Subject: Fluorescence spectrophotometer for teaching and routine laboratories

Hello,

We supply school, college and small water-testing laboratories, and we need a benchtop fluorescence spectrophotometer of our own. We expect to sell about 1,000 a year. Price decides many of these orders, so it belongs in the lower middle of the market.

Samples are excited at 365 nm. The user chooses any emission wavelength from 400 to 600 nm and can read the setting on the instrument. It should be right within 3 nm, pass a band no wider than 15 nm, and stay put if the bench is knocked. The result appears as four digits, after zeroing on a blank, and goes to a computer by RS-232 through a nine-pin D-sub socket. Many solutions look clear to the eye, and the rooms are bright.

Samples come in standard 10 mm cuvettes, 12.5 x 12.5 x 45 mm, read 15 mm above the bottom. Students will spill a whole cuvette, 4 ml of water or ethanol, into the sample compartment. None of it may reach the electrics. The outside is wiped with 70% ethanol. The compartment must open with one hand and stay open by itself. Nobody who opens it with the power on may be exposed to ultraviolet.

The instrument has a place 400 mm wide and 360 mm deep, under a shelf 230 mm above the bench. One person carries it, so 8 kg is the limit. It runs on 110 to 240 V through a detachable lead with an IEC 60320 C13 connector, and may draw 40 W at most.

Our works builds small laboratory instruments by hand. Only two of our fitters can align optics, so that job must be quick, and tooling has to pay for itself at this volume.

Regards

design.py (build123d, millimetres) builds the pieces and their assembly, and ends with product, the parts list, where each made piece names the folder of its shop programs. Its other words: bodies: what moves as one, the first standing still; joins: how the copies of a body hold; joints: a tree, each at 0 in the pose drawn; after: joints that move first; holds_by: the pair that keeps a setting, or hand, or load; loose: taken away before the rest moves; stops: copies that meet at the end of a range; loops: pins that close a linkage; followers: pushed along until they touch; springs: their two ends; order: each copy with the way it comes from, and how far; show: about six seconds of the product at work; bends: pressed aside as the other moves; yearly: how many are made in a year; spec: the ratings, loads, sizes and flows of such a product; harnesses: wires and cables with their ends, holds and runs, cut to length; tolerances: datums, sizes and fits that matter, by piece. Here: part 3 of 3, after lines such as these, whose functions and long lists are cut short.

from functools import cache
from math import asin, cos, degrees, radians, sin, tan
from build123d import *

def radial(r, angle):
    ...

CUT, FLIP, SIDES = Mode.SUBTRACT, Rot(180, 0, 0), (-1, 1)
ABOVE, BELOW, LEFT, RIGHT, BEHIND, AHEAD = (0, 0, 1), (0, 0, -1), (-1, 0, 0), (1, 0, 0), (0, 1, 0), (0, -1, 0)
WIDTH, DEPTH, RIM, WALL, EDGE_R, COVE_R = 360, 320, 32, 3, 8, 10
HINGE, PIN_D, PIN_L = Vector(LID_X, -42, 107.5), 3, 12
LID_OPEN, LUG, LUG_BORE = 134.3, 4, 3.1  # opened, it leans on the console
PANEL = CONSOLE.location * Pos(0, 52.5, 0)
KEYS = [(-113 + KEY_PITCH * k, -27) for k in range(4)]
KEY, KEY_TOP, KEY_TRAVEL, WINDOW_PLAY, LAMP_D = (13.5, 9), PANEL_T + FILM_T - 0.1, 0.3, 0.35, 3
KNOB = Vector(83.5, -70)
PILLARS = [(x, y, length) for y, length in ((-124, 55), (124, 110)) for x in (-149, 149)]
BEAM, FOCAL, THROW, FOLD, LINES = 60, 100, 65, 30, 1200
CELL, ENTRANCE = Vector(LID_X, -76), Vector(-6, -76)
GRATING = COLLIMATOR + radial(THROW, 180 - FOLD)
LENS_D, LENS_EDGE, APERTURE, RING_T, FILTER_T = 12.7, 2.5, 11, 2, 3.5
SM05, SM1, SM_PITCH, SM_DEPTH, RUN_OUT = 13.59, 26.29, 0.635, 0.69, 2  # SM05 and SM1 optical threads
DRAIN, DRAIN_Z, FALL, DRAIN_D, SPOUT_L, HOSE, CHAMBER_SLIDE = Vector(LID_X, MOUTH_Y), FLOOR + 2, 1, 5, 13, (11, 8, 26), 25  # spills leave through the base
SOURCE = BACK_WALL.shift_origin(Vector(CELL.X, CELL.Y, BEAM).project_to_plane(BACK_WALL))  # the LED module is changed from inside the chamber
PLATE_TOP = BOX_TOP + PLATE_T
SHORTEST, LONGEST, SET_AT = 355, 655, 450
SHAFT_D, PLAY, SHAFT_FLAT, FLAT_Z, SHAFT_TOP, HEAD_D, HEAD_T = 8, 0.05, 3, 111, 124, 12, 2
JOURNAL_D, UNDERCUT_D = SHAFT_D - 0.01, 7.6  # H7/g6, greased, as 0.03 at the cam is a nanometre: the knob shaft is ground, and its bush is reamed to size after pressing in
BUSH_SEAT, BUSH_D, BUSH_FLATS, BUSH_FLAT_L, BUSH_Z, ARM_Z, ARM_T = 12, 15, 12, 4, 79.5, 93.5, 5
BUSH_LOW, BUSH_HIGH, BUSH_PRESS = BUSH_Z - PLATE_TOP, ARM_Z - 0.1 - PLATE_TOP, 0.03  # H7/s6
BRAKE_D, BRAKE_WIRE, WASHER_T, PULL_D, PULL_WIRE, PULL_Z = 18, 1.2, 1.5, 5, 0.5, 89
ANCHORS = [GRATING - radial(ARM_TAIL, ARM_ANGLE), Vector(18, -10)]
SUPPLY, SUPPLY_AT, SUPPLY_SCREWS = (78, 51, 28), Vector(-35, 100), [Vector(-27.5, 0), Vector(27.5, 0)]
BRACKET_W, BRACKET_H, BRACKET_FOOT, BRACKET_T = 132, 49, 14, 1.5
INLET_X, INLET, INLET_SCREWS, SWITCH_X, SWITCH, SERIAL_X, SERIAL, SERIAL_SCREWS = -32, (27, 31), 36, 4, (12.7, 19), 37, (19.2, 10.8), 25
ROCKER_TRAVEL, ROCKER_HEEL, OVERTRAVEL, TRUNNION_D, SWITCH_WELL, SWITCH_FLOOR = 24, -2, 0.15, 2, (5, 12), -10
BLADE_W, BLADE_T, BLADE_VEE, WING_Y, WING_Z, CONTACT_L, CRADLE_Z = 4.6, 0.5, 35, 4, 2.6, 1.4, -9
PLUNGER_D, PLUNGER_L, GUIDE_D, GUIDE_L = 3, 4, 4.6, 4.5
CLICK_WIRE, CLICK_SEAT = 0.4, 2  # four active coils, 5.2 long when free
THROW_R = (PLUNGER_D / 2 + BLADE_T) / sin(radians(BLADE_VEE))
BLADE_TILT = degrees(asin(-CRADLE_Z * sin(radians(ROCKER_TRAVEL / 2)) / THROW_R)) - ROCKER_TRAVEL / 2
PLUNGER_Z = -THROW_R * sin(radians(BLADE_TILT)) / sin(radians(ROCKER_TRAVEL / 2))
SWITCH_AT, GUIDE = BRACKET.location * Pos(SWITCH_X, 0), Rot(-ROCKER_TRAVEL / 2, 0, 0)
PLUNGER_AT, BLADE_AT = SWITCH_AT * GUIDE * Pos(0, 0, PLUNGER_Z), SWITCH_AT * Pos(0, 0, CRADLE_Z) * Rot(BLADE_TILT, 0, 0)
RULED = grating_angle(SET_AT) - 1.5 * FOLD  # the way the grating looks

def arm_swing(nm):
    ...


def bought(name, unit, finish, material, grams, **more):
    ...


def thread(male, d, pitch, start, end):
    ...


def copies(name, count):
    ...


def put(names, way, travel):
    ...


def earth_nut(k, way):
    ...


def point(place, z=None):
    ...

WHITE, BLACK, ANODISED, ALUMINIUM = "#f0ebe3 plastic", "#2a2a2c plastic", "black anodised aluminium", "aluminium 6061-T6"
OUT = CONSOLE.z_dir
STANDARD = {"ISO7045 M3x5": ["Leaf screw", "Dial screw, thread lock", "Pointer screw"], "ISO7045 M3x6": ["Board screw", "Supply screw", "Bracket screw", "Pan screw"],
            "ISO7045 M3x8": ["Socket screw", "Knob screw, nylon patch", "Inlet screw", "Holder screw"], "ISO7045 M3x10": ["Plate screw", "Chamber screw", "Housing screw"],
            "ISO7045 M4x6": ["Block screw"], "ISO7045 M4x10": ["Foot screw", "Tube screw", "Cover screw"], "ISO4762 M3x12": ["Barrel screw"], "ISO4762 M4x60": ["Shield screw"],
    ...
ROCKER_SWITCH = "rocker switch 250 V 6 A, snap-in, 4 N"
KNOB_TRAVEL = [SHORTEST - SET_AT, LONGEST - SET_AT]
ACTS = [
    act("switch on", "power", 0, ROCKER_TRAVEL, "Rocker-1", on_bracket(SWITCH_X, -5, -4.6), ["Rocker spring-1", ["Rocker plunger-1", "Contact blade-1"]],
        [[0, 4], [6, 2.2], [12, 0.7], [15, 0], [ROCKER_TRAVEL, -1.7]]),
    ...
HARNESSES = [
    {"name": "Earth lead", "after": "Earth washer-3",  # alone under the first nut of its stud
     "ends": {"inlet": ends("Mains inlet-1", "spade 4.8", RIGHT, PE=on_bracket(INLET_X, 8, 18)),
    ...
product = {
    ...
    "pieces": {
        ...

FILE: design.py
        **{name: {"bought": unit} for unit, names in STANDARD.items() for name in names},
        **bought("Foot", "screw-on rubber foot 24 x 12 with steel washer", "black rubber", "rubber", 6),
        **{name: {"bought": f"hexagon pillar M4 x {length}, male-female", "finish": "zinc steel", "material": "steel", "grams": length / 3,
                  "threads": [thread(False, 4, 0.7, [0, 0, 0], [0, 0, 10]), thread(True, 4, 0.7, [0, 0, length], [0, 0, length + 6])]}
           for name, (_, _, length) in (("Front pillar", PILLARS[0]), ("Rear pillar", PILLARS[2]))},
        **bought("Earth washer", "toothed lock washer DIN 6798 A 4.3", "zinc steel", "spring steel", 0.1),
        **bought("Shield washer", "toothed lock washer DIN 6798 A 4.3", "zinc steel", "spring steel", 0.1),  # they earth the shield
        **bought("Panel washer", "wide washer 3.2 x 12 x 1", "zinc steel", "steel", 0.8),
        **bought("Drain hose", "black silicone hose 8 x 11", "black rubber", "silicone", 1.4),
        **bought("Pan washer", "toothed lock washer DIN 6798 A 3.2", "zinc steel", "spring steel", 0.06),  # they earth the pan
        **bought("Inlet washer", "toothed lock washer DIN 6798 A 3.2", "zinc steel", "spring steel", 0.06),
        **bought("Stop pin", "grooved pin ISO 8741 3 x 8", "steel", "steel", 0.4), **bought("Follower pin", "grooved pin ISO 8741 6 x 12", "steel", "steel", 2.6),
        **bought("Hinge pin", "parallel pin ISO 2338 3 x 12, stainless", "stainless steel", "stainless steel", 0.7),
        **bought("Spring anchor", "grooved pin with neck DIN 1469 3 x 12", "steel", "steel", 0.6),
        **bought("Mirror", "toroidal mirror 25 x 25 x 6, f 100, aluminised", "chrome", "glass", 9),
        **bought("Grating", "plane grating 25 x 25 x 6, 1200 lines/mm", "chrome", "glass", 9),
        **bought("Lens", "biconvex silica lens 12.7, f 15", "clear", "glass", 1),
        **bought("Filter", "interference filter 365 nm, 25 x 3.5, mounted", "#40306a plastic", "glass", 4),
        **bought("Lens ring", "SM05 retaining ring", ANODISED, "aluminium", 0.3, threads=[thread(True, SM05, SM_PITCH, [0, 0, 0], [0, 0, RING_T])]),
        **bought("Filter ring", "SM1 retaining ring", ANODISED, "aluminium", 0.7, threads=[thread(True, SM1, SM_PITCH, [0, 0, 0], [0, 0, RING_T])]),
        **bought("Source LED", "LED 365 nm, 5 mm, 3.6 V 20 mA", "clear", "epoxy", 0.3),
        **bought("Photomultiplier", "side-window photomultiplier tube, 28 mm", "clear", "glass", 45),
        **bought("Tube socket", "photomultiplier socket with divider and potted high-voltage converter, 12 to 15 V 0.7 W", BLACK, "PBT", 50),
        **bought("Cuvette", "quartz cuvette 12.5 x 12.5 x 45, four clear sides", "clear", "quartz glass", 6, prop=True),
        **bought("Reed switch", "encased reed switch with leads, 0.5 A, closing at 1 mT", BLACK, "PBT", 2),
        **bought("Power supply", "enclosed power supply 100-240 V to 15 V 25 W, with terminal cover", "aluminium", "aluminium", 200,
                 threads=[thread(False, 3, 0.5, point(p, 0), point(p, 5)) for p in SUPPLY_SCREWS]),
        **bought("Mains inlet", "IEC C14 inlet with 5 x 20 fuse drawer, 250 V 1 A", BLACK, "PA6", 16),
        **bought("Mains switch", ROCKER_SWITCH, BLACK, "PA6", 3), **bought("Rocker", ROCKER_SWITCH, BLACK, "PA6", 1),
        **bought("Rocker plunger", ROCKER_SWITCH, "white plastic", "PA6", 0.04), **bought("Contact blade", ROCKER_SWITCH, "silver", "brass", 0.2),
        **bought("Rocker spring", ROCKER_SWITCH, "steel", "spring steel", 0.05),
        **bought("Serial socket", "D-sub 9 socket, solder cups, M3 inserts", "zinc steel", "steel", 7,
                 threads=[thread(False, 3, 0.5, [s * SERIAL_SCREWS / 2, 0, -BRACKET_T], [s * SERIAL_SCREWS / 2, 0, -BRACKET_T - 4]) for s in SIDES]),
        **bought("Jack post", "D-sub jack post, M3 stud", "nickel", "brass", 1, threads=[thread(True, 3, 0.5, [0, 0, 4.8], [0, 0, 9.8])]),
        **bought("LED display", "four-digit LED display 0.56 inch, common cathode, red", "#7d625e plastic", "epoxy", 8, inside="#c9aaa4 plastic"),
        **bought("Mode lamp", "LED 3 mm, red, 10 mA", "#8a7f86 plastic", "epoxy", 0.2),
        **bought("Key switch", "tactile switch 12 x 12 x 7.3, 1.6 N", BLACK, "PA6", 1), **bought("Key plunger", "tactile switch 12 x 12 x 7.3, 1.6 N", "yellow plastic", "PA6", 0.2),
    },
    "bodies": {
        "frame": ["Bed-1"],
        "lid": ["Lid-1", "Magnet-1"],
        "knob": ["Knob shaft-1", "Cam-1", "Cam clip-1", "Cam set screw, thread lock-1", "Stop pin-3", "Dial-1", *copies("Dial screw, thread lock", 3), "Knob-1", "Knob screw, nylon patch-1", "Knob cap-1"],
        "grating": ["Grating shaft-1", "Grating carrier-1", "Carrier set screw, thread lock-1", "Grating-1", "Arm-1", "Arm set screw, thread lock-1", "Follower pin-1", "Spring anchor-1"],
        "cuvette": ["Cuvette-1"],
        "rocker": ["Rocker-1", "Rocker spring-1"], "plunger": ["Rocker plunger-1"], "blade": ["Contact blade-1"],
        **{f"key {k}": [f"Key plunger-{k}", f"Key-{k}"] for k in range(1, 5)},
    },
    "joins": [
        # Inserts are heat-set, nuts, standoffs and studs are clinched, and the tube is plugged into its socket
        *[[part, host, "press"] for host, parts in {
            "Pan-1": copies("Clinch nut", 6), "Bed-1": [*copies("Standoff", 4), "Earth stud-1"], "Cover-1": copies("Cover insert", 4), "Housing-1": copies("Plate dowel", 2),
            "Chamber-1": [*copies("Chamber insert", 4), "Drain hose-1"], "Drive plate-1": [*copies("Bush", 2), *copies("Stop pin", 2), "Spring anchor-2"], "Bracket-1": ["Earth stud-2"], "Cam-1": ["Stop pin-3"],
            "Arm-1": ["Follower pin-1", "Spring anchor-1"], "Tube socket-1": ["Photomultiplier-1"],
            **{f"Key plunger-{k}": [f"Key-{k}"] for k in range(1, 5)}}.items() for part in parts],
        *[[part, host, "glue"] for host, parts in {
            "Mirror mount-1": ["Mirror-1"], "Mirror mount-2": ["Mirror-2"], "Grating carrier-1": ["Grating-1"], "LED barrel-1": ["Source LED-1"], "Lid-1": ["Magnet-1"],
            "Chamber-1": ["Gasket-1", "Reed switch-1"], "Lens tube-1": ["Port seal-1"], "Cover-1": ["Window-1"], "Panel-1": ["Film-1"], "Film-1": ["Overlay-1"]}.items() for part in parts],
        *[[part, "Display board-1", "solder"] for part in ["LED display-1", *copies("Mode lamp", 4), *copies("Key switch", 4)]],
        ["Mains switch-1", "Bracket-1", "snap"], ["Knob cap-1", "Knob-1", "snap"],
    ],
    "joints": [
        {"name": "lid", "type": "hinge", "on": "frame", "moves": "lid", "at": list(HINGE), "axis": LEFT, "range": [0, LID_OPEN], "holds_by": "hand"},
        {"name": "wavelength", "type": "hinge", "on": "frame", "moves": "knob", "at": point(KNOB, PLATE_TOP), "axis": BELOW, "range": KNOB_TRAVEL, "holds_by": ["Friction washer-1", "Cam-1"]},
        {"name": "grating", "type": "hinge", "on": "frame", "moves": "grating", "at": point(GRATING, PLATE_TOP), "axis": ABOVE, "range": [arm_swing(SHORTEST) - 0.2, arm_swing(LONGEST) + 0.2]},  # it has no stops: the cam gives it 0.2 less each way
        {"name": "cuvette", "type": "slide", "on": "frame", "moves": "cuvette", "at": point(CELL, BEAM), "axis": ABOVE, "range": [0, 190], "loose": True, "after": {"lid": LID_OPEN}},
        {"name": "power", "type": "hinge", "on": "frame", "moves": "rocker", "at": point(SWITCH_AT), "axis": AHEAD, "range": [0, ROCKER_TRAVEL], "holds_by": ["Rocker plunger-1", "Contact blade-1"]},
        {"name": "plunger", "type": "slide", "on": "rocker", "moves": "plunger", "at": point(PLUNGER_AT), "axis": list(Plane(PLUNGER_AT).z_dir), "range": [0, CRADLE_Z + THROW_R - PLUNGER_Z]},
        {"name": "blade", "type": "hinge", "on": "frame", "moves": "blade", "at": point(BLADE_AT), "axis": BEHIND, "range": [0, 2 * BLADE_TILT]},
        *[{"name": f"key {k}", "type": "slide", "on": "frame", "moves": f"key {k}", "at": point(PANEL * Pos(p)), "axis": list(-OUT), "range": [0, KEY_TRAVEL]} for k, p in enumerate(KEYS, 1)],
    ],
    "stops": [{"joint": "lid", "at": 0, "between": ["Lid-1", "Cover-1"]}, {"joint": "lid", "at": LID_OPEN, "between": ["Lid-1", "Overlay-1"]},
              *[{"joint": "wavelength", "at": end, "between": ["Stop pin-3", f"Stop pin-{k}"]} for k, end in enumerate(KNOB_TRAVEL, 1)],
              *[{"joint": "power", "at": end, "between": ["Contact blade-1", "Mains switch-1"]} for end in (0, ROCKER_TRAVEL)]],
    "loops": [{"between": ["plunger", "blade"], "at": point(PLUNGER_AT), "axis": AHEAD}],  # the spring keeps the ball end seated in the vee
    "followers": [{"joint": "grating", "between": ["Follower pin-1", "Cam-1"], "toward": -1}],
    "bends": [["Leaf spring-1", "Cuvette-1"]],
    "tolerances": {"Bush": {"datums": [[BUSH_D / 2 - 0.5, 0, 0]], "features": [{"at": [(BUSH_SEAT + BUSH_PRESS) / 2, 0, BUSH_LOW / 2], "size": "js6"}]},
                   "Knob shaft": {"datums": [[HEAD_D / 2 - 1, 0, 0]], "features": [{"at": [-JOURNAL_D / 2, 0, PLATE_TOP - BUSH_Z], "size": "js6"}]}},
    "springs": [{"copy": "Return spring-1", "from": ["grating", point(ANCHORS[0], PULL_Z)], "to": ["frame", point(ANCHORS[1], PULL_Z)]},
                {"copy": "Rocker spring-1", "from": ["plunger", point(PLUNGER_AT * Pos(0, 0, PLUNGER_L))], "to": ["rocker", point(SWITCH_AT * GUIDE * Pos(0, 0, CLICK_SEAT))]}],
    "spec": {"size": [WIDTH, DEPTH, 205], "grams": 7000, "volts": 230, "watts": 35, "range_c": [5, 35], "acts": ACTS,
             "mates": [["Cuvette holder-1", "cuvette holder"], ["Cuvette-1", "cuvette"]], "wetted": ["Cuvette-1"], "meets": ["water", "ethanol"],
             "work": [{"drive": "wavelength", "by": "finger", "out": "grating", "travel": round(arm_swing(LONGEST) - arm_swing(SHORTEST), 1)}]},
    "harnesses": [{"after": "Earth nut-3", **harness} for harness in HARNESSES],
    "order": [
        put("Bed-1", ABOVE, 50), put([*copies("Standoff", 4), "Earth stud-1"], BELOW, 20), *earth_nut(1, ABOVE),
        put("Power supply-1", ABOVE, 40), put(copies("Supply screw", 2), BELOW, 15),
        {"group": "base", "steps": [put("Pan-1", ABOVE, 30), put(copies("Clinch nut", 6), ABOVE, 30), put([*copies("Foot", 4), "Front block-1"], BELOW, 30),
                                    put([*copies("Foot screw", 4), *copies("Block screw", 2)], BELOW, 25)]},
        put("@base", BELOW, 30), *[put(copies(f"Pan {part}", 4), BELOW, 40) for part in ("washer", "screw")],
        {"group": "monochromator", "steps": [
            put("Housing-1", ABOVE, 50), put(copies("Plate dowel", 2), ABOVE, 15),
            *[step for k, way in enumerate((Vector(LEFT), Vector(BEHIND)), 1) for step in (
                {"group": f"mirror {k}", "steps": [put(f"Mirror mount-{k}", ABOVE, 30), put(f"Mirror-{k}", way, 20), put(f"Mirror spring-{k}", -way, 20)]},
                {"put": [f"@mirror {k}"], "path": [list(way * 8), [0, 0, 45]]}, put(copies("Mount screw, nylon patch", 3 * k)[-3:], -way, 35))],
            {"group": "drive", "steps": [
                put("Drive plate-1", ABOVE, 20), put([*copies("Bush", 2), *copies("Stop pin", 2), "Spring anchor-2"], ABOVE, 20),
                {"group": "grating", "steps": [put("Grating carrier-1", ABOVE, 20), put("Grating shaft-1", ABOVE, 15),
                                               put("Carrier set screw, thread lock-1", radial(1, RULED + 90), 20), put("Grating-1", radial(1, RULED), 20)]},
                put("@grating", BELOW, 30), put("Knob shaft-1", BELOW, 55), put("Friction spring-1", ABOVE, 45), put("Friction washer-1", ABOVE, 40),
                {"group": "cam", "steps": [put("Cam-1", ABOVE, 20), put("Stop pin-3", BELOW, 12)]}, put("@cam", ABOVE, 45), put("Cam clip-1", LEFT, 100), put("Cam set screw, thread lock-1", RIGHT, 50),
                {"group": "arm", "steps": [put("Arm-1", ABOVE, 20), put(["Follower pin-1", "Spring anchor-1"], BELOW, 15)]}, put("@arm", ABOVE, 45),
                put("Arm set screw, thread lock-1", radial(1, RULED + 90), 50), put("Return spring-1", LEFT, 30)]},
            {"group": "collector", "steps": [put("Lens tube-1", LEFT, 20), put("Lens-1", LEFT, 15), put("Lens ring-1", LEFT, 15)]},
            put("Slit-1", LEFT, 10), put("@collector", LEFT, 20), put(copies("Tube screw", 2), LEFT, 55), put("Port seal-1", LEFT, 35),
            put("Slit-2", BEHIND, 20), put("Shield-1", BEHIND, 20), *[put(copies(f"Shield {part}", 2), BEHIND, 65) for part in ("washer", "screw")], put("Socket O-ring-1", ABOVE, 10),
            put("@drive", ABOVE, 70), put(copies("Plate screw", 4), ABOVE, 50),
            {"group": "detector", "steps": [put("Tube socket-1", ABOVE, 20), put("Photomultiplier-1", BELOW, 20)]}, put("@detector", ABOVE, 90), put(copies("Socket screw", 2), ABOVE, 40)]},
        put("@monochromator", ABOVE, 60), put(copies("Housing screw", 3), ABOVE, 110), put("Dial-1", ABOVE, 50), put(copies("Dial screw, thread lock", 3), ABOVE, 50),
        put("Pointer-1", ABOVE, 60), put(copies("Pointer screw", 2), ABOVE, 60),
        {"group": "chamber", "steps": [put("Chamber-1", ABOVE, 50), put(copies("Chamber insert", 2), SOURCE.z_dir, 10), put(copies("Chamber insert", 4)[2:], ABOVE, 50),
                                       put("Gasket-1", ABOVE, 10), put("Reed switch-1", LEFT, 15)]},
        {"put": ["@chamber"], "path": [[-CHAMBER_SLIDE, 0, 0], [0, 0, 120]]}, *[put(copies(f"Chamber {part}", 2), ABOVE, 110) for part in ("washer", "screw")], put("Drain hose-1", BELOW, 40),
        {"group": "source", "steps": [put("LED barrel-1", BEHIND, 20), put("Source LED-1", SOURCE.z_dir, 15), *[put(part, -SOURCE.z_dir, 30) for part in ("Lens-2", "Lens ring-2", "Filter-1", "Filter ring-1")]]},
        {"put": ["@source"], "path": [list(-SOURCE.z_dir * 55), [0, 0, 110]]}, {"put": copies("Barrel screw", 2), "path": [list(-SOURCE.z_dir * 20), [0, 0, 110]]},
        {"group": "holder", "steps": [put("Cuvette holder-1", ABOVE, 20), put("Leaf spring-1", LEFT, 25), put("Leaf screw-1", LEFT, 25)]},
        {"put": ["@holder"], "path": [[0, -25, 0], [0, 0, 110]]}, put(copies("Holder screw", 2), ABOVE, 110),
        put("Cuvette-1", ABOVE, 100),
        put("Main board-1", ABOVE, 100), put(copies("Board screw", 4), ABOVE, 100),
        {"group": "sockets", "steps": [put("Bracket-1", ABOVE, 20), put("Earth stud-2", LEFT, 20),
                                       put(["Mains inlet-1", "Mains switch-1", "Rocker-1", "Rocker spring-1", "Rocker plunger-1", "Contact blade-1"], LEFT, 40), put("Serial socket-1", RIGHT, 30),
                                       put([*copies("Inlet screw", 2), *copies("Jack post", 2)], LEFT, 20), *[put(copies(f"Inlet {part}", 2), RIGHT, 25) for part in ("washer", "nut")]]},
        put("@sockets", ABOVE, 110), put(copies("Bracket screw", 3), ABOVE, 110), *earth_nut(3, RIGHT), *earth_nut(2, ABOVE), *earth_nut(4, RIGHT),
        {"group": "top", "steps": [
            put("Cover-1", ABOVE, 50), put(copies("Cover insert", 4), BELOW, 130), put([*copies("Front pillar", 2), *copies("Rear pillar", 2)], BELOW, 130), put("Window-1", ABOVE, 110),
            {"group": "flap", "steps": [put("Lid-1", ABOVE, 20), put("Magnet-1", BELOW, 10)]}, put("@flap", ABOVE, 130),
            {"put": ["Hinge pin-1"], "path": [[-15, 0, 0], [0, 0, -90]]}, {"put": ["Hinge pin-2"], "path": [[15, 0, 0], [0, 0, -90]]},
            *[{"put": [f"Hinge keeper-{k}"], "path": [[6 * s, 0, 0], [0, 0, -90]]} for k, s in enumerate(SIDES, 1)], put(copies("Keeper screw", 4), BELOW, 90),
            {"group": "console", "steps": [
                put("Display board-1", OUT, 20), put(["LED display-1", *copies("Mode lamp", 4), *copies("Key switch", 4), *copies("Key plunger", 4)], OUT, 20), put(copies("Key", 4), OUT, 15),
                put("Panel-1", OUT, 25), put(copies("Display screw", 4), -OUT, 20)]},
            put("@console", OUT, 60), *[{"put": copies(f"Panel {part}", 6), "path": [list(-OUT * 12), [0, 0, -180]]} for part in ("washer", "screw")], put("Film-1", OUT, 60), put("Overlay-1", OUT, 60)]},
        put("@top", ABOVE, 130), put(copies("Cover screw", 4), BELOW, 50),
        put("Knob-1", ABOVE, 100), put("Knob screw, nylon patch-1", ABOVE, 100), put("Knob cap-1", ABOVE, 100),
    ],
    "show": [{"move": {"power": ROCKER_TRAVEL}, "seconds": 0.3}, {"move": {"lid": LID_OPEN}, "seconds": 0.9}, {"move": {"cuvette": 60}, "seconds": 0.7}, {"move": {"cuvette": 0}, "seconds": 0.7}, {"move": {"lid": 0}, "seconds": 0.9},
             {"move": {"wavelength": 170}, "seconds": 1.5}, {"move": {"key 2": KEY_TRAVEL}, "seconds": 0.2}, {"move": {"key 2": 0}, "seconds": 0.2}, {"light": True, "seconds": 1}],
}
